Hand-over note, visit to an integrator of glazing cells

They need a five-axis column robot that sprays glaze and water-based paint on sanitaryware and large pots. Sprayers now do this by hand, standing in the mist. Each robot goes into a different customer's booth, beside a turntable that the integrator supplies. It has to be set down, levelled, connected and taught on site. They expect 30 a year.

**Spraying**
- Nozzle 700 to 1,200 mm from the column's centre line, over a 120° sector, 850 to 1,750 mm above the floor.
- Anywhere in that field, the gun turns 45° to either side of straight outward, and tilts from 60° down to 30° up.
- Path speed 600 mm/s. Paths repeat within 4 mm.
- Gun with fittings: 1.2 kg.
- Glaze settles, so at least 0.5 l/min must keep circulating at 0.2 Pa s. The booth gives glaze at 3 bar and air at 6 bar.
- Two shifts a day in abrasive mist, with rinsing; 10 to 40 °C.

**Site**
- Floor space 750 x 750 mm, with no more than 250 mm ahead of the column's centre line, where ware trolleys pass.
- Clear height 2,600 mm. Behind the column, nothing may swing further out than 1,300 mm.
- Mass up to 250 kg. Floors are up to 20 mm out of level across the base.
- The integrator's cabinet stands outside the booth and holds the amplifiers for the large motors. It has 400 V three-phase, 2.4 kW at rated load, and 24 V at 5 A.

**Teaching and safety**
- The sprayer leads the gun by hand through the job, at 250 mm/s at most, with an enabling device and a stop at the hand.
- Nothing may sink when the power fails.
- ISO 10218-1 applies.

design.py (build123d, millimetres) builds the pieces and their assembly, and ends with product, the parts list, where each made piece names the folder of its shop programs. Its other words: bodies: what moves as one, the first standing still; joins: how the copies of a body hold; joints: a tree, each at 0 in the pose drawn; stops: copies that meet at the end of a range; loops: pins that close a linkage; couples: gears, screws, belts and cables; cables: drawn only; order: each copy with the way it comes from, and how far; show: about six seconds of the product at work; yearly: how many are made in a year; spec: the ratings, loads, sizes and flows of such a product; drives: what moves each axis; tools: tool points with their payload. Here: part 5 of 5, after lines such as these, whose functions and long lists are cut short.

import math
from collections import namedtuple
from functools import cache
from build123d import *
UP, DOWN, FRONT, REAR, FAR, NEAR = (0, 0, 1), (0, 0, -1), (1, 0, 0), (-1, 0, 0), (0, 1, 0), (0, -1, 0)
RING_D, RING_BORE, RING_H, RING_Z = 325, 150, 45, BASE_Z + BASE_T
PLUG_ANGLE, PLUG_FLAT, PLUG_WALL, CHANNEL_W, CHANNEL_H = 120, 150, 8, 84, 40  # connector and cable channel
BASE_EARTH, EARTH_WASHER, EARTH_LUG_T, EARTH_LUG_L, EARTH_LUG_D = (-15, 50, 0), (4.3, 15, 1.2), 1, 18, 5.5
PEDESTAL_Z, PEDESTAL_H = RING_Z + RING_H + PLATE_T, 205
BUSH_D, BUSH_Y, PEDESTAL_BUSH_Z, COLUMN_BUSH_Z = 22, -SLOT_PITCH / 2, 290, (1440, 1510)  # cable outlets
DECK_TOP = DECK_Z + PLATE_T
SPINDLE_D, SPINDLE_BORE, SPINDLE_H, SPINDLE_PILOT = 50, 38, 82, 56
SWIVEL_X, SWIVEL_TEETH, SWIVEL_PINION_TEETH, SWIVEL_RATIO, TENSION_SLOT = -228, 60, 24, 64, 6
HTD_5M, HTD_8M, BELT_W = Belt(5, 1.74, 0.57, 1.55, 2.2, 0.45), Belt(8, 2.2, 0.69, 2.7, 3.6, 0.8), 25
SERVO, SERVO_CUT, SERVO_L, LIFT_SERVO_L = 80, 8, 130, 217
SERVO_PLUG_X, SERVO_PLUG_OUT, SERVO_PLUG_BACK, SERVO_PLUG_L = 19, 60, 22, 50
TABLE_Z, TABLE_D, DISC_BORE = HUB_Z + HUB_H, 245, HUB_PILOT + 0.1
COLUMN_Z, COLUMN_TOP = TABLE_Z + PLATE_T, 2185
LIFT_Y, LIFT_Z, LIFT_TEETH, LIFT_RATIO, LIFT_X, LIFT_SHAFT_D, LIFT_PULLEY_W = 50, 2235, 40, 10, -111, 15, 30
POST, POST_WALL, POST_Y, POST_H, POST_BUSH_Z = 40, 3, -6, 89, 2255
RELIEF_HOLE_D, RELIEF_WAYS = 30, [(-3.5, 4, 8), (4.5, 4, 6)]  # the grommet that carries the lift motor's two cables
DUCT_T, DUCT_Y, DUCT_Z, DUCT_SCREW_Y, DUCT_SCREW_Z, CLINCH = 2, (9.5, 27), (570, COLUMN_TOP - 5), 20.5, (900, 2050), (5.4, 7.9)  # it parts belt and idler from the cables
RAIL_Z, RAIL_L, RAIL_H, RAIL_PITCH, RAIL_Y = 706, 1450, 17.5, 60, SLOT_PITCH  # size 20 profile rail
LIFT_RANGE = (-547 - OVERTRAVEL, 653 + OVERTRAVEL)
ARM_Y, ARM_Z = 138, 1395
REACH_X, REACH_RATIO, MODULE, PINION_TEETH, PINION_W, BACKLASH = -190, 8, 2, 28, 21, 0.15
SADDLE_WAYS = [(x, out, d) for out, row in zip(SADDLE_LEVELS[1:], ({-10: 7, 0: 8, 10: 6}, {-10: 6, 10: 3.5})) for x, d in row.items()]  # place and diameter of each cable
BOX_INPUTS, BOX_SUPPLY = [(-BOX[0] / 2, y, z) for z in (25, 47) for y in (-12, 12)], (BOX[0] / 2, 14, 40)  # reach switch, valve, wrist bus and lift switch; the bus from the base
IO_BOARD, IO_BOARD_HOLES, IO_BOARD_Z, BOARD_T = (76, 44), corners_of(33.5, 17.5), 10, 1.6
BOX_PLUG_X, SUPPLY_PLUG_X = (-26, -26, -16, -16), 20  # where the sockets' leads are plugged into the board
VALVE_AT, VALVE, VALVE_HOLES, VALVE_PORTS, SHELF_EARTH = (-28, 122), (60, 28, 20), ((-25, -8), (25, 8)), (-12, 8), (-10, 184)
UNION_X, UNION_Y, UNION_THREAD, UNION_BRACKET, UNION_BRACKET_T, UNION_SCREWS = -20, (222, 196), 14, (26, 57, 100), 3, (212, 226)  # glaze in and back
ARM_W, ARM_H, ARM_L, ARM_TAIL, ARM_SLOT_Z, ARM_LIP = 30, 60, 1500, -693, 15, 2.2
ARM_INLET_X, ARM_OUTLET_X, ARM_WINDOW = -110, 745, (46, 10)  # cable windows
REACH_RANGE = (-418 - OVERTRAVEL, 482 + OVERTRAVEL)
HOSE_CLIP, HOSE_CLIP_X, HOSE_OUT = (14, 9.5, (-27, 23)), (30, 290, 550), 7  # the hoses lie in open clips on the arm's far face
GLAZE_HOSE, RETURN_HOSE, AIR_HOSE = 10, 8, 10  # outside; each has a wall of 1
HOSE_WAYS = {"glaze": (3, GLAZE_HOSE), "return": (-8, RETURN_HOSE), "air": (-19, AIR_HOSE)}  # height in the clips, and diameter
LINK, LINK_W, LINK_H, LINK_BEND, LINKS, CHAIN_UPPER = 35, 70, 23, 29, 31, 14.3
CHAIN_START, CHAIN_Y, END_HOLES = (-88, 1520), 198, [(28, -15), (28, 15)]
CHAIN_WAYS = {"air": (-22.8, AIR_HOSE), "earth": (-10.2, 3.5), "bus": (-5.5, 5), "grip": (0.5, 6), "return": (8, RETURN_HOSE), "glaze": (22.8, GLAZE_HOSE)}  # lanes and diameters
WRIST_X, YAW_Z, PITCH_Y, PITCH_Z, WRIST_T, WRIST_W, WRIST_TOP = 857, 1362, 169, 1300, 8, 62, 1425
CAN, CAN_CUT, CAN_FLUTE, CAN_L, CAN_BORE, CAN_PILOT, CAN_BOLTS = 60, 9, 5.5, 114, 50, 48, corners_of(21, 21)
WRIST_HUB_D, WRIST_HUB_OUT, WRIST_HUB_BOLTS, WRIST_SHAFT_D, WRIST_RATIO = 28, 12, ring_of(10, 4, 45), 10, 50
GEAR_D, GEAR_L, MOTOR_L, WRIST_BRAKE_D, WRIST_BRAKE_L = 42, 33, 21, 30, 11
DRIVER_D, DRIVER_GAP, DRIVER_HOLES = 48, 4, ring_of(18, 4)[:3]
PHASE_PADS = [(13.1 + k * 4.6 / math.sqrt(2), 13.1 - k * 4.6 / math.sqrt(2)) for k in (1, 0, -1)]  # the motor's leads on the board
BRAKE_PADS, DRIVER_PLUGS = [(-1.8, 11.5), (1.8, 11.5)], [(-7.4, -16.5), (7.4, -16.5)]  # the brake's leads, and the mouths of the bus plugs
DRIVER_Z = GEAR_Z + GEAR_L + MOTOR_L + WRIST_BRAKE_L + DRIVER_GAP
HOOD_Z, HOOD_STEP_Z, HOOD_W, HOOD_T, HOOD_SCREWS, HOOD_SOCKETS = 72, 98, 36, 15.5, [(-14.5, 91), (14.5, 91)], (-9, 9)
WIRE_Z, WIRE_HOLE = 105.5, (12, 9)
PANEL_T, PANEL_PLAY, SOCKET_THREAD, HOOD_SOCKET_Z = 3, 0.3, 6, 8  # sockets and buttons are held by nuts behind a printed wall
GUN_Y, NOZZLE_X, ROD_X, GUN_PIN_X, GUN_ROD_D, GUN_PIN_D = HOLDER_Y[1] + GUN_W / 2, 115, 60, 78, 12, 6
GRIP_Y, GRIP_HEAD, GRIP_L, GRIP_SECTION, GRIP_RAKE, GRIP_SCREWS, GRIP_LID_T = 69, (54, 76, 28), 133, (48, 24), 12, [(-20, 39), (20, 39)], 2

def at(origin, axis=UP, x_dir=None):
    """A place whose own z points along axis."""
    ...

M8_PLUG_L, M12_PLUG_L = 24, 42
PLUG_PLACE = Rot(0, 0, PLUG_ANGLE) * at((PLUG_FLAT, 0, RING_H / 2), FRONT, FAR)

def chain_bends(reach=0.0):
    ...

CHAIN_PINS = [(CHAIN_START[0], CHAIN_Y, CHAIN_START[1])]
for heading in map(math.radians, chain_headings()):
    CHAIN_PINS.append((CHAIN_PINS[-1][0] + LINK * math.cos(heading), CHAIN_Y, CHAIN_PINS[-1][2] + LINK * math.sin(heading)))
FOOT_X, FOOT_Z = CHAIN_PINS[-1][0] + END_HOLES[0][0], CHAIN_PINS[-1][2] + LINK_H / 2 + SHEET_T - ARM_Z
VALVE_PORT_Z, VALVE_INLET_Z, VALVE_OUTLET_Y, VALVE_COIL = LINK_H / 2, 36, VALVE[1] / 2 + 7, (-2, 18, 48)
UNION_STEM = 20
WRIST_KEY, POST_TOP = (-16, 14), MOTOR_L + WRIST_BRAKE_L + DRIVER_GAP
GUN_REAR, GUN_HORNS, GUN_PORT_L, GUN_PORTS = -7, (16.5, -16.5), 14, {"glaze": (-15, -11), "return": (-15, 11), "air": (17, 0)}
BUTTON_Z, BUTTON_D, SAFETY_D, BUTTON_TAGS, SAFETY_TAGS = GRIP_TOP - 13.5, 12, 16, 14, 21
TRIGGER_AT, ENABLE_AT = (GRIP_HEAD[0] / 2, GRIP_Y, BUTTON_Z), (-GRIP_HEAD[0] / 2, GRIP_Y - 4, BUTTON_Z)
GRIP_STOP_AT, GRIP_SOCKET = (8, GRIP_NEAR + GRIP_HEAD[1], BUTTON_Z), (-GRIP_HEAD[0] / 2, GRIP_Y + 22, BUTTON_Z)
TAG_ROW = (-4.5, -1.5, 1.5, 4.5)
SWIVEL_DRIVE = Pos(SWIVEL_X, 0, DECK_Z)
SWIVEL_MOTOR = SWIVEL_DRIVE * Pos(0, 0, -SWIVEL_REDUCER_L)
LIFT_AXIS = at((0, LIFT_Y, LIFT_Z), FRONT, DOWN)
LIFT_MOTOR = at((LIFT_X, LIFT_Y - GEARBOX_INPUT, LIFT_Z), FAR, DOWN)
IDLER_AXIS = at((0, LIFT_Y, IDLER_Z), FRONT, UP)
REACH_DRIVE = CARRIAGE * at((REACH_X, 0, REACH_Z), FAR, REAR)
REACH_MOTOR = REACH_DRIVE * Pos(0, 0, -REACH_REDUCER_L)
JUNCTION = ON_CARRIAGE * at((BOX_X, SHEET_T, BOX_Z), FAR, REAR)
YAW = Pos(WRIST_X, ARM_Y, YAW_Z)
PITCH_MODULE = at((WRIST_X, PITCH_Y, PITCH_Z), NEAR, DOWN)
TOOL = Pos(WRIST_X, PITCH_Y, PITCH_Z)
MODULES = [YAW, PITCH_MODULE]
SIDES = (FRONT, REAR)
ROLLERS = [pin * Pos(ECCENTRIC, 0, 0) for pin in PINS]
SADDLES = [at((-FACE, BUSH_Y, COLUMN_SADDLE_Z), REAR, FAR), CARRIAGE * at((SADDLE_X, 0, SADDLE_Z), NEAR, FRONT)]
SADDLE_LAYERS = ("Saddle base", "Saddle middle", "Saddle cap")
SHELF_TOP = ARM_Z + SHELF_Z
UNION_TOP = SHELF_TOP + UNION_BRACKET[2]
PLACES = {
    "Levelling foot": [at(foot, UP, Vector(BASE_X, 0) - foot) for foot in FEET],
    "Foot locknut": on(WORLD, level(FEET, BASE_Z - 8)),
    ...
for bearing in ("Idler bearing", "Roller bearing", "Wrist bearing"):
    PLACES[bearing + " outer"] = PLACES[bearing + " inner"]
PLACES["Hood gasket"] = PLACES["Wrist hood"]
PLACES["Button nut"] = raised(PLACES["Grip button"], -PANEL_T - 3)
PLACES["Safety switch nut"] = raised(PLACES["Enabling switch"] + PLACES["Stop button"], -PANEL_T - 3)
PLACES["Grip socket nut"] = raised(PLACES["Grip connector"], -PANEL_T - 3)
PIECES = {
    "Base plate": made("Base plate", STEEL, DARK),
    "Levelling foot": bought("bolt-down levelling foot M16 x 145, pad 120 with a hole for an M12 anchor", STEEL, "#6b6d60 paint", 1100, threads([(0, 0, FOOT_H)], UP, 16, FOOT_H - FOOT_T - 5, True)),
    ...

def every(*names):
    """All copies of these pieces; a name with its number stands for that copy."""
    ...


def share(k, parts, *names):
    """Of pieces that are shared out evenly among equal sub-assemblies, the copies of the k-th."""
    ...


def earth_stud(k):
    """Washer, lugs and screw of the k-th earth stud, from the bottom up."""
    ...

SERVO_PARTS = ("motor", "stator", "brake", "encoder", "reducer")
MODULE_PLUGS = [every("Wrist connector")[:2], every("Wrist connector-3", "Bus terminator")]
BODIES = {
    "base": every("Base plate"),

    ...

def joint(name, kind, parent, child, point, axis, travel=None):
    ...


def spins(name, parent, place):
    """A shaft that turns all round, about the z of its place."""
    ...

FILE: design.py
# Yawed toward the arm's far side, the gun's holder would meet the wrist bracket and its grip the arm,
# so the controller narrows the pitch: up to each yaw, the pitch that leaves 4 of room.
PITCH_LIMITS = {30: (-90, 90), 45: (-90, 70), 60: (-75, 50), 90: (-75, 35)}
JOINTS = [
    joint("swivel", "hinge", "base", "column", (0, 0, TABLE_Z), UP, (-90, 90)),
    joint("lift", "slide", "column", "carriage", (0, RAIL_Y, ARM_Z), UP, LIFT_RANGE),
    joint("reach", "slide", "carriage", "arm", (0, ARM_Y, ARM_Z), FRONT, REACH_RANGE),
    joint("yaw", "hinge", "arm", "wrist", YAW.position, UP, (-90, 90)),
    joint("pitch", "hinge", "wrist", "gun", TOOL.position, NEAR, (-90, 90)),
    spins("swivel pinion", "base", SWIVEL_DRIVE), spins("swivel rotor", "base", SWIVEL_MOTOR),
    spins("lift pulley", "column", LIFT_AXIS), spins("lift rotor", "column", LIFT_MOTOR), spins("idler", "column", IDLER_AXIS),
    spins("reach pinion", "carriage", REACH_DRIVE), spins("reach rotor", "carriage", REACH_MOTOR),
    spins("yaw rotor", "arm", YAW), spins("pitch rotor", "wrist", PITCH_MODULE),
    *[spins(f"roller {k + 1}", "carriage", place) for k, place in enumerate(ROLLERS)],
    *[{**joint(f"chain {k + 1}", "hinge", f"chain {k}" if k else "carriage", f"chain {k + 1}", pin, NEAR, (-2 - bend, LINK_BEND + 2 - bend)), "limp": True}
      for k, (pin, bend) in enumerate(zip(CHAIN_PINS, chain_bends()))],
]

COUPLES = [
    {"follows": "swivel pinion", "drive": "swivel", "between": ["Swivel pinion-1", "Swivel pulley-1"], "belt": "Swivel belt-1"},
    {"follows": "swivel rotor", "drive": "swivel pinion", "ratio": SWIVEL_RATIO, "between": ["Swivel rotor-1", "Swivel carrier-1"], "unit": True},
    {"follows": "lift pulley", "drive": "lift", "ratio": 360 / (LIFT_TEETH * HTD_5M.pitch), "between": ["Lift pulley-1", "Belt clamp-1"], "belt": "Lift belt-1"},
    {"follows": "idler", "drive": "lift pulley", "between": ["Idler-1", "Lift pulley-1"], "belt": "Lift belt-1"},
    {"follows": "lift rotor", "drive": "lift pulley", "ratio": LIFT_RATIO, "between": ["Lift rotor-1", "Lift output-1"], "unit": True},
    {"follows": "reach pinion", "drive": "reach", "ratio": 360 / (math.pi * MODULE * PINION_TEETH), "between": ["Reach pinion-1", "Rack-1"]},
    {"follows": "reach rotor", "drive": "reach pinion", "ratio": REACH_RATIO, "between": ["Reach rotor-1", "Reach carrier-1"], "unit": True},
    {"follows": "yaw rotor", "drive": "yaw", "ratio": WRIST_RATIO, "between": ["Wrist rotor-1", "Wrist carrier-1"], "unit": True},
    {"follows": "pitch rotor", "drive": "pitch", "ratio": WRIST_RATIO, "between": ["Wrist rotor-2", "Wrist carrier-2"], "unit": True},
    *[{"follows": f"roller {k + 1}", "drive": "reach", "between": [f"Roller-{k + 1}", "Arm-1"], "friction": True} for k in range(4)],
]

# The motors give 170 N m, 690 N, 345 N and 5.2 N m at the joints; the amplifiers limit the first three to what belts and rack bear.
# At full reach the swivel's load has 8 times the inertia of its rotor. The brakes hold 100 N m, 750 N, 185 N and 5 N m.
# The swivel turns at 70 only while the wrist axis is less than 600 out; further out the controller holds it to 60.
DRIVES = [
    {"joint": "swivel", "by": ["Swivel stator-1", "Swivel rotor-1"], "rated": 65, "peak": 100, "speed": 70, "brake": True},
    {"joint": "lift", "by": ["Lift stator-1", "Lift rotor-1"], "rated": 650, "peak": 900, "speed": 1000, "brake": True},
    {"joint": "reach", "by": ["Reach stator-1", "Reach rotor-1"], "rated": 300, "peak": 450, "speed": 1000, "brake": True},
    {"joint": "yaw", "by": ["Wrist stator-1", "Wrist rotor-1"], "rated": 5, "peak": 7.5, "speed": 180, "brake": True},
    {"joint": "pitch", "by": ["Wrist stator-2", "Wrist rotor-2"], "rated": 5, "peak": 7.5, "speed": 180, "brake": True},
]


def joined(how, firsts, seconds):
    """Each of the first copies with the second that it belongs to."""
    return [[copy, seconds[k * len(seconds) // len(firsts)], how] for k, copy in enumerate(firsts)]


JOINS = [
    # MAG fillet welds
    *joined("weld", every("Socket near plate", "Socket far plate", "Socket side plate", "Tall rib", "Short rib"), every("Socket disc")),
    *joined("weld", every("Socket side plate", "Tall rib"), every("Socket near plate")),
    *joined("weld", every("Socket side plate", "Short rib"), every("Socket far plate")),
    *joined("weld", every("Tension lug"), every("Socket side plate")),
    *joined("weld", every("Gearbox cheek", "Bearing cheek", "Post"), every("Head plate")),
    *joined("weld", every("Post lid"), every("Post")),
    *joined("press", every("Swivel bearing cup", "Swivel seal", "Stop pin"), every("Hub")),
    *joined("press", every("Idler bearing outer"), every("Idler")),
    *joined("press", every("Shaft bearing inner"), every("Lift shaft")),
    *joined("press", every("Roller bearing outer"), every("Roller")),
    *joined("press", every("Wrist bearing outer"), every("Wrist housing")),
    *joined("press", every("Wrist seal"), every("Wrist housing")),
    *joined("press", every("Wrist bearing inner"), every("Wrist hub")),
    *joined("press", every("Cable bush", "Post bush", "Arm grommet"), every("Pedestal", "Pedestal", "Column", "Column", "Post", "Arm", "Arm")),
    *joined("press", every("Arm cap"), every("Arm")),
    *joined("press", every("Relief grommet"), every("Head plate")),
    *joined("press", every("Duct nut"), every("Belt duct")),
    *joined("press", every("Carriage dowel"), every("Carriage plate")),
    *joined("press", every("Arm dowel"), every("Arm stop")),
    *joined("press", every("Roller plug"), every("Roller block")[::2]),
    *joined("glue", every("Wiper"), every("Roller block")),
    *joined("press", every("Wrist stop pin"), every("Pitch bracket", "Gun holder")),
]


# ---------------------------------------------------------------- order of assembly


def put(names, way=None, travel=None):
    names = every(names) if isinstance(names, str) else names
    return {"put": names, **({"from": [round(v, 6) for v in way], "travel": travel} if way else {})}


def along_axis(names, travel=None):
    """Steps that bring copies in along their own z, those of one direction together; a screw travels its length."""
    ways = {}
    for copy in every(names) if isinstance(names, str) else names:
        name, _, number = copy.rpartition("-")
        way = tuple(round(v, 6) + 0 for v in PLACES[name][int(number) - 1].z_axis.direction)
        ways.setdefault((way, travel or int(PIECES[name]["bought"].rpartition("x")[2]) + 6), []).append(copy)
    return [put(group, *move) for move, group in ways.items()]


def from_aside(names, rise, centre):
    """Upright screws under or over other work: each is brought in from the side away from centre, and then along its own z."""
    aside = lambda place: [round(v, 1) for v in (place.position - Vector(centre)).project_to_plane(Plane.XY) * 1.5]
    return [{"put": [copy], "path": [[0, 0, rise], aside(place)]} for copy, place in zip(every(names), PLACES[names])]


def built(name, steps, way=None, travel=None):
    """A sub-assembly, built on the bench and then put in."""
    return [{"group": name, "steps": steps}, put(["@" + name], way, travel)]


def stacked(names, travel=20):
    """One copy after another, each along its own z."""
    return [step for copy in names for step in along_axis([copy], travel)]


def rings(name, number):
    return [f"{name} inner-{number}", f"{name} outer-{number}"]


def gearmotor(axis, *more):
    return put(every(*[f"{axis} {part}" for part in (*SERVO_PARTS, "rotor", *more)]))


def roller_steps(k):
    n, out = k + 1, DOWN if k % 2 == 0 else UP
    roller = [put([f"Roller-{n}"]), put(rings("Roller bearing", 2 * n - 1), NEAR, 12), put([f"Roller spacer-{n}"], FAR, 25), put(rings("Roller bearing", 2 * n), FAR, 12), put([f"Roller shim-{n}"], NEAR, 5)]
    guide = [put([f"Roller block-{n}"]), *built(f"roller {n}", roller, out, 45), put([f"Roller pin-{n}"], FAR, 55), *along_axis([f"Pin set screw-{n}"], 25), put([f"Wiper-{n}"], out, 10)]
    return built(f"guide {n}", guide, FAR, 40)


def module_steps(k):
    mine = lambda *names: share(k, 2, *names)
    inward = MODULES[k].z_axis.direction
    motor = [put(mine("Wrist reducer", "Wrist carrier", "Wrist stator", "Wrist rotor", "Wrist brake")), put(mine("Motor mount"), -inward, 30), *along_axis(mine("Gearmotor screw")),
             put(mine("Wrist key"), MODULES[k].x_axis.direction, 10), put(mine("Driver board"), inward, 10), *along_axis(mine("Driver screw"))]
    hood = [put(mine("Wrist hood")), put(mine("Socket nut"), MODULES[k].y_axis.direction, 15), *along_axis(MODULE_PLUGS[k], 10)]
    return [put(mine("Wrist housing")), put(rings("Wrist bearing", 2 * k + 1), inward, 115), put(rings("Wrist bearing", 2 * k + 2), inward, 110), put(mine("Wrist seal"), -inward, 12),
            put(mine("Wrist hub"), -inward, 35), put(mine("Circlip"), inward, 100), *built(f"gearmotor {k + 1}", motor, inward, 115), *along_axis(mine("Mount screw")),
            *along_axis(mine("Hood gasket"), 10), *built(f"hood {k + 1}", hood, -MODULES[k].y_axis.direction, 20), *along_axis(mine("Hood screw")),
            *built(f"cap {k + 1}", [put(mine("Wrist cap")), put(mine("Cap O-ring"), -inward, 8)], inward, 12), *along_axis(mine("Cap screw"))]


PEDESTAL_STEPS = [put("Pedestal"), put("Bracket nut", UP, 200), put("Pedestal plate", DOWN, 20), *along_axis("Pedestal screw"), put("Corner bracket", UP, 220),
                  *along_axis("Bracket foot screw"), *along_axis("Bracket side screw"), *along_axis(["Cable bush-1", "Cable bush-2"], 45), *stacked(earth_stud(0))]
DECK_STEPS = [put("Bearing plate"), put("Swivel stop", UP, 10), *along_axis("Swivel stop screw"), *along_axis("Swivel buffer", 15)]
HUB_STEPS = [put("Hub"), put(["Swivel bearing cone-1", "Swivel bearing cup-1"], DOWN, 35), put("Swivel seal", DOWN, 15), put(["Swivel bearing cone-2", "Swivel bearing cup-2"], UP, 35),
             put("Swivel pulley", DOWN, 35), *along_axis("Pulley screw", 45), put("Stop pin", DOWN, 30)]
SOCKET_STEPS = [put("Socket disc"), put("Socket near plate", UP, 20),
                *[step for k, out in enumerate(SIDES) for step in built(f"socket side {k + 1}", [put([f"Socket side plate-{k + 1}"]), put([f"Tension lug-{k + 1}"], out, 20)], FAR, 150)],
                put("Socket far plate", FAR, 50), put("Tall rib", NEAR, 50), put("Short rib", FAR, 50)]
IDLER_STEPS = [put("Idler"), put(rings("Idler bearing", 1), REAR, 15), put("Idler spacer", FRONT, 30), put(rings("Idler bearing", 2), FRONT, 15)]
HEAD_STEPS = [put("Head plate"), *built("post", [put("Post"), put("Post lid", UP, 10)], UP, 20), put("Gearbox cheek", REAR, 60), put("Bearing cheek", FRONT, 60), put("Relief grommet", DOWN, 25)]
CARRIAGE_STEPS = [put("Carriage plate"), *along_axis("Carriage dowel", 20), *[step for k in range(4) for step in roller_steps(k)], *along_axis("Guide screw", 30), put("Roller plug", UP, 10),
                  *stacked(share(1, 2, *SADDLE_LAYERS)), *along_axis(["Saddle screw-3", "Saddle screw-4"])]
# The column lies on trestles until its carriage is on, so nothing falls down a slot or a rail; the lift's brake then holds the carriage as it is stood up.
COLUMN_STEPS = [
    put("Column"), *built("belt duct", [put("Belt duct"), *along_axis("Duct nut", 8)], UP, 1630),
    put("Saddle nut", UP, 850), put("Column earth nut", UP, 780), put(["Column nut-3"], DOWN, 360), put(["Column nut-4"], UP, 110), put(["Column nut-1", "Column nut-2"], DOWN, 240),
    put("Socket bar", DOWN, 330), put("Rail bar", UP, 1480), *built("idler", IDLER_STEPS, FAR, 70), *along_axis("Axle spacer", 60), *built("socket", SOCKET_STEPS, DOWN, 340),
    put(every("Near shim", "Side shim", "Far shim"), UP, 330), *along_axis("Column screw"), *along_axis("Socket screw"), put("Idler axle", FRONT, 220), *along_axis("Axle eye", 40), *along_axis("Tension screw"),
    *along_axis("Duct screw"), *along_axis("Rail", 30), *along_axis("Rail screw", 35), *along_axis(["Cable bush-3", "Cable bush-4"], 45), *stacked(earth_stud(1)),
    *stacked(share(0, 2, *SADDLE_LAYERS)), *along_axis(["Saddle screw-1", "Saddle screw-2"]), put("Rail block", UP, 820),
    *[step for n in (1, 2) for step in built(f"lift stop {n}", [put([f"Stop block-{n}"]), *along_axis([f"Lift buffer-{n}"], 15)], FAR, 30)], *along_axis("Stop screw"),
    *built("head", HEAD_STEPS, UP, 20), *along_axis("Head screw"), *along_axis("Post bush", 12),
    *built("lift drive", [gearmotor("Lift", "adapter", "output")], REAR, 60), *along_axis("Gearbox screw", 14), put("Lift pulley", FAR, 90),
    *built("lift shaft", [put("Lift shaft"), put("Lift key", DOWN, 10), put(rings("Shaft bearing", 1), FRONT, 20)], FRONT, 120),
    *built("bearing housing", [put("Bearing housing"), put("Preload spring", REAR, 20)], FRONT, 30), *along_axis("Housing screw", 30),
    {"put": every("Lift belt"), "in_place": "threaded"}, put("Belt clamp", FRONT, 140), put("Belt pad", FAR, 20), *along_axis("Pad screw"),
    *[put([f"{name}-{k + 1}"], out, 20) for name in ("Block shim", "Side wedge") for k, out in enumerate(SIDES)], *along_axis("Block screw", 40),
    *built("carriage", CARRIAGE_STEPS, FAR, 100), *along_axis("Wedge screw", 30), *along_axis("Clamp screw", 32),
]
ARM_STEPS = [put("Arm"), put("Rack bar", REAR, 890), put(["Arm nut-1"], FRONT, 260), put(["Arm nut-4"], FRONT, 1010), put(["Arm nut-3"], REAR, 520),
             put("Arm earth nut", FRONT, 940), put("Clip nut", FRONT, 800), put("Tray nut", REAR, 460), put("Rack", NEAR, 20), *along_axis("Rack screw", 25), put("Switch flag", UP, 15), *along_axis("Arm grommet", 8),
             put("Hose clip", FAR, 10), *along_axis("Clip screw"), *stacked(earth_stud(3))]
SWITCH_STEPS = [put("Switch bracket"), put(["Reference switch-3"], UP, 40), put(["Switch nut-3"], DOWN, 15), put(["Switch nut-4"], UP, 30)]
GRIP_STEPS = [put("Grip"), put(every("Button nut", "Grip socket nut", "Safety switch nut"), UP, 25), *along_axis(every("Grip button", "Enabling switch", "Stop button", "Grip connector"), 25),
              put("Grip lid", UP, 10)]

ORDER = [
    put("Base plate"), put("Base cover", DOWN, 25), *along_axis("Base cover screw"),
    *[step for n in range(1, 5) for step in built(f"foot {n}", [put([f"Levelling foot-{n}"]), put([f"Foot locknut-{n}"], UP, 110)], DOWN, 100)],
    put("Spacer ring", UP, 30), put("Base connector", PLUG_PLACE.z_axis.direction, 30), *along_axis("Connector screw"),
    *built("pedestal", PEDESTAL_STEPS, UP, 30), *along_axis("Ring screw"),
    *built("deck", DECK_STEPS, UP, 20), put("Spindle", UP, 20), *along_axis("Spindle screw"), put(["Reference switch-1"], DOWN, 30), put(["Switch nut-1"], UP, 20),
    put("Nut plate", UP, 20), *built("swivel drive", [gearmotor("Swivel", "carrier"), put("Swivel key", FRONT, 10)], DOWN, 52), *from_aside("Swivel drive screw", -36, (-150, 0, 0)),
    put("Swivel pinion", UP, 35), put(["End washer-1"], UP, 10), *along_axis(["End screw-1"]), {"put": every("Swivel belt"), "in_place": "wound"},
    *built("hub", HUB_STEPS, UP, 90), put("Bearing shield", UP, 25), put("Swivel locknut", UP, 25),
    put("Draw plate", REAR, 20), *along_axis("Draw plate screw"), *along_axis("Draw screw"), put("Belt cover", UP, 100), *along_axis("Cover screw"),
    *built("column", COLUMN_STEPS, UP, 30), *from_aside("Disc screw", 31, (0, 0, 0)),
    *built("arm", ARM_STEPS, FRONT, 870), put(["Arm nut-2"], REAR, 70), put("Arm cap", REAR, 15),
    *[step for n in (1, 2) for step in built(f"arm stop {n}", [put([f"Arm stop-{n}"]), *along_axis([f"Arm dowel-{n}", f"Arm bumper-{n}"], 15)], DOWN, 25)],
    *along_axis("Bumper screw"), put("Chain tray", FAR, 20), *along_axis("Tray screw"),
    *built("reach drive", [gearmotor("Reach", "carrier"), put("Reach key", REAR, 10), put("Reach pinion", FAR, 25), put(["End washer-2"], FAR, 12), *along_axis(["End screw-2"])], NEAR, 50),
    *along_axis("Reach drive screw"), put("Pinion guard", DOWN, 70), *along_axis("Guard screw", 30), put(["Reference switch-2"], FAR, 25), put(["Switch nut-2"], FAR, 30),
    *built("reach switch", SWITCH_STEPS, UP, 50), *along_axis("Switch bracket screw", 10),
    put("Chain shelf", FAR, 80), put("Junction box", FAR, 150), *along_axis("Box screw", 75), put("Distribution board", FAR, 60), *along_axis("Board screw", 60),
    *along_axis(every("Box connector", "Bus connector"), 8),
    put("Box lid", FAR, 110), *along_axis("Lid screw"), put("Air valve", UP, 20), *along_axis("Valve screw"), *stacked(earth_stud(2)),
    *built("unions", [put("Union bracket"), put("Glaze union", UP, 25), put("Union nut", DOWN, 25)], UP, 20), *along_axis("Union bracket screw"),
    put("Chain foot", FAR, 20), *along_axis("Foot screw"), put("Chain fixed end", UP, 20), put("Chain moving end", DOWN, 20),
    *[put([half], way, 25) for k, way in enumerate((UP, DOWN)) for half in share(k, 2, "Cable clamp")], *along_axis("Chain screw", 30),
    *[{"put": [link], "in_place": "opened"} for link in every("Chain link")],
    put("Wrist bracket", FRONT, 20), *along_axis("Arm screw"), *built("yaw module", module_steps(0), UP, 80), *along_axis(share(0, 2, "Module screw")),
    *built("pitch bracket", [put("Pitch bracket"), *stacked(["Wrist stop pin-1"])], DOWN, 20), *along_axis("Yaw hub screw"),
    *built("pitch module", module_steps(1), NEAR, 80), *along_axis(share(1, 2, "Module screw")),
    *built("gun holder", [put("Gun holder"), *stacked(["Wrist stop pin-2"])], FAR, 20), *along_axis("Holder screw", 60),
    *built("grip", GRIP_STEPS, DOWN, 20), *along_axis("Grip screw", 50), put("Spray gun", FAR, 40), *along_axis("Gun set screw", 26),
]


# ---------------------------------------------------------------- cables and hoses

# Rails, all from the cabinet through the base connector:
#   400 V three-phase, 20 A: three servo amplifiers, which guard their motors against overload; the lift takes 1.9 A, 5.7 A at peak, swivel and reach 1.1 A, 3.3 A at peak,
#     each through 4 x 0.75 mm2 (screened 8 mm cable, with earth).
#   24 V, 5 A, of which 3.7 A are drawn at rated load: the three brakes (0.5, 0.3 and 0.3 A, from the amplifiers' brake outputs, on a pair of 0.34 mm2 in each power cable),
#     and the bus to the carriage (24 V and CAN; 1.5 mm2, 7 mm cable, a 12 A plug and a 10 A header).
#   5 V, 0.3 A from each amplifier: the motor's absolute encoder, with its data pair (6 mm cable).
# The swivel's reference switch goes to a controller input by its own lead.
# The distribution board fuses the bus at 4 A, reads the lift and reach switches, drives the air valve (0.1 A, with a flywheel diode) and feeds the wrist (0.5 mm2, 4 A plugs).
# Each wrist module has a driver board, with an 8 A bridge that measures its phase currents (2.5 A rated, held to 3.8 A at peak), an output for the brake (0.13 A)
# and the angle sensor over the rotor's magnet; it draws 1.25 A from the bus, 1.9 A at peak. The bus runs on from the yaw board to the pitch board and its terminator.
# The sensor is absolute within one turn of the rotor. The controller stores the count of turns when the brake sets, so the wrist resumes where it stopped;
# it is zeroed against its stop pins only when commissioned, at a fifth of its current.
# The grip has a cable of its own (10 x 0.14 mm2, 6 mm), unbroken from the base connector: the trigger goes to a controller input, and both channels of the
# three-position enabling switch and of the stop button go to the safety relay, which watches them for cross faults. Led by hand, the gun moves at 250 mm/s at most.
# That stop button, the one on the cabinet, or the enabling switch let go or clenched, gives a stop of category 1: all five drives brake to rest within 0.2 s,
# then the relay takes torque off the amplifiers and drops the 24 V, which sets all five brakes and shuts the valve.
# Earth: a 2.5 mm2 wire runs from the base connector from stud to stud, past the swivel bearings, the rails and the acetal rollers, to the arm;
# the wrist is bonded by the screen of its bus cable, and the gun by its conductive air hose.
# No fluid enters base, column or arm. The booth's hoses hang down to the valve (air, 6 bar) and the two unions on the carriage; from there 2.6 m of hose run through the chain
# and in clips along the arm to the gun. The glaze circulates: it comes in a bore of 8, where 1 l/min at 0.2 Pa s loses 0.9 bar, and goes back in a bore of 6.

POWER, SIGNAL, BUS, LEAD_D, WRIST_BUS, GRIP_CABLE, PIGTAIL, COIL_CORE_D, CORE_D = 8, 6, 7, 3.5, 5, 6, 3.4, 2, 1.2  # diameters
SHEATH, LIGHT_SHEATH, EARTH, AIR, GLAZE = "#3b3e3f rubber", "#d4d7d6 rubber", "#8fae3a plastic", "#dfe6ea plastic", "white plastic"
BEND = 3.2  # radius of a bend, in diameters


def laid(body, d, *corners):
    """Points and directions along straight runs on one body; each corner is rounded at a little over three diameters."""
    corners = [Vector(p) for p in corners]
    runs = [(b - a).normalized() for a, b in zip(corners, corners[1:])]
    points = [(corners[0], runs[0])]
    for corner, before, after in zip(corners[1:], runs, runs[1:]):
        back = BEND * d * math.tan(math.radians(before.get_angle(after)) / 2)
        start = corner - before * back
        points += [(start, before)] * ((start - points[-1][0]).length > 0.5) + [(corner + after * back, after)]
    return [[body, [round(v, 2) for v in point], [round(v, 4) for v in way]] for point, way in points + [(corners[-1], runs[-1])]]


def spot(place, x=0.0, y=0.0, z=0.0):
    return (place * Pos(x, y, z)).position


def plugged(place, end, run):
    """The last two corners of a lead that ends along the z of a place."""
    return spot(place, z=end + run), spot(place, z=end)


def servo_plug(motor, length, side, run=40):
    return plugged(motor * Pos(side * SERVO_PLUG_X, -SERVO_PLUG_OUT, SERVO_PLUG_BACK - length), SERVO_PLUG_L, run)


def socket_plug(name, number, run=22, length=M8_PLUG_L):
    return plugged(PLACES[name][number - 1], length, run)


def switch_lead(number, run):
    return plugged(PLACES["Reference switch"][number - 1], 32, run)


def lane(u, v, z):
    """A point inside the pedestal, u toward the base connector and v across it."""
    return spot(Rot(0, 0, PLUG_ANGLE), u, v, z)


def lug_lead(number, run):
    return plugged(PLACES["Earth lug"][number - 1] * at((0, 0, EARTH_LUG_D / 2), FRONT), EARTH_LUG_L, run)


SPINDLE_TOP, BELT_ROOM = DECK_TOP + SPINDLE_H, 12


def from_base(u, v, top=SPINDLE_TOP):
    z = RING_Z + RING_H / 2 + math.copysign(6, u)
    return lane(PLUG_FLAT - 15, v, z), lane(u, v, z), lane(u, v, top)


def up_the_column(d, start, *corners):
    """Above the spindle the cable is free to twist; it hangs on the near side of the belt duct."""
    x, y = start[-1].X, start[-1].Y - BELT_ROOM
    return laid("base", d, *start) + laid("column", d, (x, y, DUCT_Z[0] - 20), (x, y, Vector(corners[0]).Z - 130), *corners)


def to_lift_motor(way, u, v, side):
    (x, y, d), (near, end) = RELIEF_WAYS[way], servo_plug(LIFT_MOTOR, LIFT_SERVO_L, side)
    return up_the_column(d, from_base(u, v), (x, POST_Y + y, COLUMN_TOP - 30), (x, POST_Y + y, POST_BUSH_Z), (x, -75, POST_BUSH_Z), near, end)


def in_saddle(k, way, rise):
    x, out, _ = SADDLE_WAYS[way]
    return spot(SADDLES[k], x, 0, out) + Vector(0, 0, rise)


def through_bush(riser, y, z, x):
    """Up at riser, and out to x. The cables for the upper bush come past those in the lower one on the duct's side."""
    past = [(riser - 5, -BELT_ROOM + 3 * (riser < -5), z - 60)] if z > COLUMN_BUSH_Z[0] + BUSH_D else []
    return *past, (riser, BUSH_Y + y, z - 30 - 40 * (not past)), (riser, BUSH_Y + y, z), (x, BUSH_Y + y, z)


def hanging(way, rise, *corners):
    """From the column's saddle in a loop to the carriage's, and rise beyond it."""
    offset, out, d = SADDLE_WAYS[way]
    fixed, across = in_saddle(0, way, 0), (in_saddle(1, way, 0) - in_saddle(0, way, 0)).project_to_plane(Plane.XY)
    loop = laid("column", d, *[Vector(fixed.X, fixed.Y, LOOP_Z + offset + out / 4) + p for p in (Vector(0, 0, across.length / 2), Vector(), across / 2)])
    return loop + laid("carriage", d, in_saddle(1, way, -30), in_saddle(1, way, rise), *corners)


def to_carriage(way, start, in_bush, *onward):
    """Up the column, out at a bush, down through the saddle, and on to the carriage."""
    above, below = in_saddle(0, way, 16), in_saddle(0, way, -30)
    return up_the_column(SADDLE_WAYS[way][2], start, *through_bush(*in_bush, above.X), above, below) + hanging(way, *onward)


LOOP_Z, LOOP_Y, CROSSING = 940, 345, 35  # bottom of the hanging loop; far end of the loops at the wrist; angle of the leads in the arm's windows


def in_chain(lead):
    return [[f"chain {k + 1}", [round(v, 2) for v in spot(link, LINK / 2, CHAIN_WAYS[lead][0])], [round(v, 4) for v in link.x_axis.direction]] for k, link in enumerate(PLACES["Chain link"])]


def into_chain(lead, x, *corners):
    """Along corners on the carriage, into the lead's lane at x, and through the chain."""
    (side, d), z = CHAIN_WAYS[lead], CHAIN_START[1]
    return laid("carriage", d, *corners, (x, CHAIN_Y + side, z), (CHAIN_START[0] + 5, CHAIN_Y + side, z)) + in_chain(lead)


def out_of_chain(lead, x, *corners):
    (side, d), (end, _, z) = CHAIN_WAYS[lead], CHAIN_PINS[-1]
    return laid("arm", d, (end + 5, CHAIN_Y + side, z), (x, CHAIN_Y + side, z), *corners)


def through_arm(lead, offset, *corners):
    """In at the arm's first window and out at the second."""
    lean, wall, shift = math.tan(math.radians(CROSSING)), ARM_Y + ARM_W / 2 - 1, offset * math.tan(math.radians(CROSSING / 2))
    inlet = [(ARM_INLET_X + shift - (y - wall) / lean, y + offset, ARM_Z) for y in (CHAIN_Y, wall + 22, ARM_Y)]
    outlet = [(ARM_OUTLET_X - shift + (y - wall) / lean, y + offset, ARM_Z) for y in (ARM_Y, wall + 22)]
    return out_of_chain(lead, inlet[0][0], *inlet[1:], *outlet, *corners)


def onto_gun(points):
    """The last bend goes with the gun; the loop before it is the slack for yaw and pitch."""
    return points[:-3] + [["gun", *point[1:]] for point in points[-3:]]


def earth_wires():
    (near, end), up_the_spindle, over = lug_lead(3, 12), lug_lead(5, 0)[1], SHELF_TOP + 23.5
    return [
        laid("base", LEAD_D, lane(PLUG_FLAT - 15, -12, RING_Z + 34), lane(PLUG_FLAT - 35, -12, RING_Z + 34), *lug_lead(1, 16)),
        up_the_column(LEAD_D, (up_the_spindle, lane(13.5, -5, up_the_spindle.Z), lane(13.5, -5, SPINDLE_TOP)), *through_bush(-15, 3, COLUMN_BUSH_Z[1] + 3, -84), *lug_lead(2, 20)),
        laid("column", LEAD_D, *lug_lead(6, 10)[::-1], in_saddle(0, 4, 18), in_saddle(0, 4, -30))
        + hanging(4, 15, (-128, 35, ARM_Z - 70), (-128, 35, over), (-110, 155, over), (near.X, 155, over), near, end),
        into_chain("earth", -45, *lug_lead(7, 6)[::-1]) + out_of_chain("earth", FOOT_X + 15, *lug_lead(4, 17)),
    ]


def grip_cable():
    (near, end), over, turn = socket_plug("Grip connector", 1, 38, M12_PLUG_L), SHELF_TOP + 30, ARM_OUTLET_X + 45
    climb = to_carriage(3, from_base(5, 10), (-5, -3.5, COLUMN_BUSH_Z[1] - 1), 12, (-131, 49, ARM_Z - 78), (-138, 54, over), (-138, 146, over), (-80, 146, over))
    slack = (turn, 215, ARM_Z - 15), (turn, LOOP_Y - 15, ARM_Z - 60), (turn - 5, LOOP_Y, end.Z - 30)
    return climb + into_chain("grip", 52, (-60, 146, over), (52, 146, over)) + onto_gun(through_arm("grip", 3.5, *slack, near, end))


def gun_hose(hose, turn_in, in_clips, loop_z, *start):
    """From the carriage through the chain, along the clips, and in a loop behind the arm to the gun."""
    (height, _), (x, y), outer = HOSE_WAYS[hose], GUN_PORTS[hose], 25 * (hose == "return")
    near, end = plugged(TOOL * at((GUN_REAR, GUN_Y + y, -x), REAR), GUN_PORT_L, 100 - outer)
    clips = [(x, ARM_Y + ARM_W / 2 + HOSE_OUT, ARM_Z + height) for x in (in_clips, HOSE_CLIP_X[-1] + 50)]
    loop = [(x, LOOP_Y, ARM_Z + loop_z) for x in (HOSE_CLIP_X[-1] + 75, near.X - 10)]
    return into_chain(hose, UNION_X, *start) + onto_gun(out_of_chain(hose, turn_in, *clips, *loop, near, end))


def from_union(k):
    return [(UNION_X, UNION_Y[k], UNION_TOP - UNION_STEM - drop) for drop in (0, 12)]


def wrist_pigtail(body, module, x, plug):
    y, inner = -CAN / 2 - HOOD_SOCKET_Z, math.copysign(2, x)
    corners = [(x, y, HOOD_Z + SOCKET_THREAD), (x, y, HOOD_Z + 9.9), (inner, y + 2.1, HOOD_STEP_Z - 7.5), (inner, y + 2.1, WIRE_Z), (plug[0] - inner, plug[1], DRIVER_Z + BOARD_T + PIGTAIL / 2)]
    return laid(body, PIGTAIL, *[spot(module, *p) for p in corners])


def box_pigtail(d, socket, plug_x):
    x, y, z = socket
    return laid("carriage", d, *[spot(JUNCTION, *p) for p in ((x - math.copysign(SOCKET_THREAD, x), y, z), (plug_x, y, z), (plug_x, y, IO_BOARD_Z + BOARD_T))])


def button_lead(rise, side, *corners):
    """One core, from the socket to a button's tag."""
    x, y, z = GRIP_SOCKET
    return laid("gun", CORE_D, *[spot(TOOL, *p, z + rise) for p in ((x + SOCKET_THREAD, y + side), (x + 12 + side / 2, y + side), *corners)])


def valve_lead(rise):
    """One core, from the coil to the box."""
    (x, y), z, (near, end) = VALVE_AT, SHELF_TOP + 36 + rise, socket_plug("Box connector", 2, 8)
    return laid("carriage", COIL_CORE_D, (x + VALVE_COIL[1], y, z), (near.X + rise, y, z), near + Vector(rise, 0, -rise), end - Vector(0, 0, rise))


YAW_IN, YAW_OUT, PITCH_IN = (socket_plug("Wrist connector", n) for n in (1, 2, 3))
BUS_IN, WRIST_OUT = socket_plug("Bus connector", 1, 37, M12_PLUG_L), socket_plug("Box connector", 3, 17)
VALVE_OUTLET = (VALVE_AT[0] + VALVE_PORTS[1], VALVE_AT[1] + VALVE_OUTLET_Y, SHELF_TOP + VALVE_PORT_Z)


def to_swivel_motor(d, u, v, side):
    near, end = servo_plug(SWIVEL_MOTOR, SERVO_L, side, PEDESTAL_BUSH_Z - 252 + 5 * side)
    y, z = BUSH_Y + 4 * side, PEDESTAL_BUSH_Z
    return laid("base", d, *from_base(u, v, PEDESTAL_Z + 15), (-10, y, z - 50), (-10, y, z), (-100, y, z), (-170, near.Y - 14 * (side < 0), z), near, end)

CABLES = [{"d": d, "finish": finish, "through": through} for d, finish, through in [
    (POWER, SHEATH, to_swivel_motor(POWER, 1, 21, 1)),
    (SIGNAL, SHEATH, to_swivel_motor(SIGNAL, -10, 21, -1)),
    (LEAD_D, SHEATH, laid("base", LEAD_D, *from_base(5, -21, PEDESTAL_Z + 15), (-BUSH_Y, 12, PEDESTAL_BUSH_Z - 40), (-BUSH_Y, 12, PEDESTAL_BUSH_Z), (-BUSH_Y, 88, PEDESTAL_BUSH_Z), *switch_lead(1, 30))),
    (POWER, SHEATH, to_lift_motor(0, 5, 0, -1)),
    (SIGNAL, SHEATH, to_lift_motor(1, 5, -10, 1)),
    (BUS, SHEATH, to_carriage(0, from_base(-5, 10), (-5, -4.3, COLUMN_BUSH_Z[0] - 2.6), 20, (-139, 70, ARM_Z - 60), (-139, 70, BUS_IN[1].Z), *BUS_IN)),
    (POWER, SHEATH, to_carriage(1, from_base(-5, -10), (11, 0, COLUMN_BUSH_Z[0] + 4.2), 33, *servo_plug(REACH_MOTOR, SERVO_L, 1, 55))),
    (SIGNAL, SHEATH, to_carriage(2, from_base(-5, 0), (0, 4.5, COLUMN_BUSH_Z[0] - 2.8), 33, *servo_plug(REACH_MOTOR, SERVO_L, -1, 35))),
    (LEAD_D, SHEATH, laid("carriage", LEAD_D, *switch_lead(2, 32)[::-1], socket_plug("Box connector", 4)[1])),
    (LEAD_D, SHEATH, laid("carriage", LEAD_D, *switch_lead(3, 19.5)[::-1], *socket_plug("Box connector", 1, 16))),
    *[(COIL_CORE_D, SHEATH, valve_lead(rise)) for rise in (1.1, -1.1)],
    (WRIST_BUS, LIGHT_SHEATH, into_chain("bus", WRIST_OUT[0].X, *WRIST_OUT[::-1])
     + through_arm("bus", -3.5, (ARM_OUTLET_X + 40, 178, YAW_Z - 10), (ARM_OUTLET_X + 40, YAW_IN[0].Y, YAW_Z - 10), YAW_IN[0] - Vector(0, 0, 12), YAW_IN[1])),
    (WRIST_BUS, LIGHT_SHEATH, laid("arm", WRIST_BUS, *YAW_OUT[::-1], YAW_OUT[0] + Vector(-25, -22, -18))
     + laid("wrist", WRIST_BUS, (WRIST_X - 80, 105, PITCH_Z + 35), (WRIST_X - 80, 150, PITCH_Z + 20), PITCH_IN[0] + Vector(0, 8, 0), PITCH_IN[1])),
    (GRIP_CABLE, LIGHT_SHEATH, grip_cable()),
    *[(LEAD_D, EARTH, wire) for wire in earth_wires()],
    (GLAZE_HOSE, GLAZE, gun_hose("glaze", -150, -10, -90, *from_union(0))),
    (RETURN_HOSE, GLAZE, gun_hose("return", -160, -30, -105, *from_union(1))),
    (AIR_HOSE, AIR, gun_hose("air", -172, -110, -120, VALVE_OUTLET)),
    *[(PIGTAIL, SHEATH, box_pigtail(PIGTAIL, *ends)) for ends in zip(BOX_INPUTS, BOX_PLUG_X)],
    (WRIST_BUS, SHEATH, box_pigtail(WRIST_BUS, BOX_SUPPLY, SUPPLY_PLUG_X)),
    *[(PIGTAIL, SHEATH, wrist_pigtail(body, module, *ends)) for body, module in zip(("arm", "wrist"), MODULES) for ends in zip(HOOD_SOCKETS, DRIVER_PLUGS)],
    *[(d, SHEATH, laid(body, d, spot(module, x, y, DRIVER_Z - drop), spot(module, x, y, DRIVER_Z))) for body, module in zip(("arm", "wrist"), MODULES)
      for d, drop, pads in ((COIL_CORE_D, POST_TOP - MOTOR_L, PHASE_PADS), (CORE_D, DRIVER_GAP, BRAKE_PADS)) for x, y in pads],
    *[(CORE_D, SHEATH, button_lead(rise, 0, (7, GRIP_Y), (TRIGGER_AT[0] - BUTTON_TAGS, GRIP_Y))) for rise in TAG_ROW[1:3]],
    *[(CORE_D, SHEATH, button_lead(rise, -2, (-1, 74), (-1, ENABLE_AT[1]), (ENABLE_AT[0] + SAFETY_TAGS, ENABLE_AT[1]))) for rise in TAG_ROW],
    *[(CORE_D, SHEATH, button_lead(rise, 2, (1, 78), (GRIP_STOP_AT[0], 78), (GRIP_STOP_AT[0], GRIP_STOP_AT[1] - SAFETY_TAGS))) for rise in TAG_ROW],
]]


# ---------------------------------------------------------------- the show

AXES = ("swivel", "lift", "reach", "yaw", "pitch")
PASSES = [((-35, 420, -140, 35, -20), 1.3), ((35, 420, -140, -35, -20), 1.2), ((35, 100, 70, -35, 0), 0.6), ((-35, 100, 70, 35, 0), 1.2),
          ((0, -250, 350, 0, 45), 1.0), ((0, 150, 350, 0, -60), 0.8), ((0, 0, 0, 0, 0), 1.0)]


def chain_moves(reach):
    return {f"chain {k + 1}": round(now - drawn, 2) for k, (now, drawn) in enumerate(zip(chain_bends(reach), chain_bends())) if 4 <= k < LINKS - 3}


def show():
    steps, start = [], (0,) * len(AXES)
    for end, seconds in PASSES:
        count = max(round(abs(end[2] - start[2]) / LINK), 1)
        for k in range(1, count + 1):
            pose = {axis: round(a + (b - a) * k / count, 2) for axis, a, b in zip(AXES, start, end)}
            low, high = next(limits for yaw, limits in PITCH_LIMITS.items() if pose["yaw"] <= yaw)
            pose["pitch"] = min(max(pose["pitch"], low), high)
            steps.append({"move": {**pose, **chain_moves(pose["reach"])}, "seconds": round(seconds / count, 3), "steady": count > 1})
        start = end
    return steps


FLOWS = [
    {"of": "air", "bar": 6, "in": [VALVE_AT[0] + VALVE_PORTS[0], VALVE_AT[1], SHELF_TOP + VALVE_INLET_Z - 2], "out": [VALVE_OUTLET[0], VALVE_OUTLET[1] - 2, VALVE_OUTLET[2]], "bore": 6},
    *[{"of": "glaze", "bar": 3, "in": [UNION_X, y, UNION_TOP + 18], "out": [UNION_X, y, UNION_TOP - UNION_STEM + 2], "bore": 6} for y in UNION_Y],
]

product = {
    "name": "Glaze spraying column robot",
    "yearly": 30,
    "pieces": PIECES,
    "bodies": BODIES,
    "joins": JOINS,
    "joints": JOINTS,
    "stops": [*[{"joint": "lift", "at": end, "between": ["Belt clamp-1", f"Lift buffer-{k + 1}"]} for k, end in enumerate(LIFT_RANGE)],
              *[{"joint": "reach", "at": end, "between": [f"Arm bumper-{k + 1}", f"Roller block-{2 * k + 2}"]} for k, end in enumerate(REACH_RANGE)]],
    "loops": [{"between": [f"chain {LINKS}", "arm"], "at": list(CHAIN_PINS[-1]), "axis": list(FAR)}],
    "couples": COUPLES,
    "drives": DRIVES,
    "tools": [{"on": "Gun holder-1", "at": [WRIST_X + NOZZLE_X, PITCH_Y + GUN_Y, PITCH_Z], "payload_kg": 1.2}],
    "cables": CABLES,
    "order": ORDER,
    "show": show(),
    "spec": {"grams": 210000, "size": [None, None, 2280], "volts": 400, "watts": 2400, "flows": FLOWS},
}
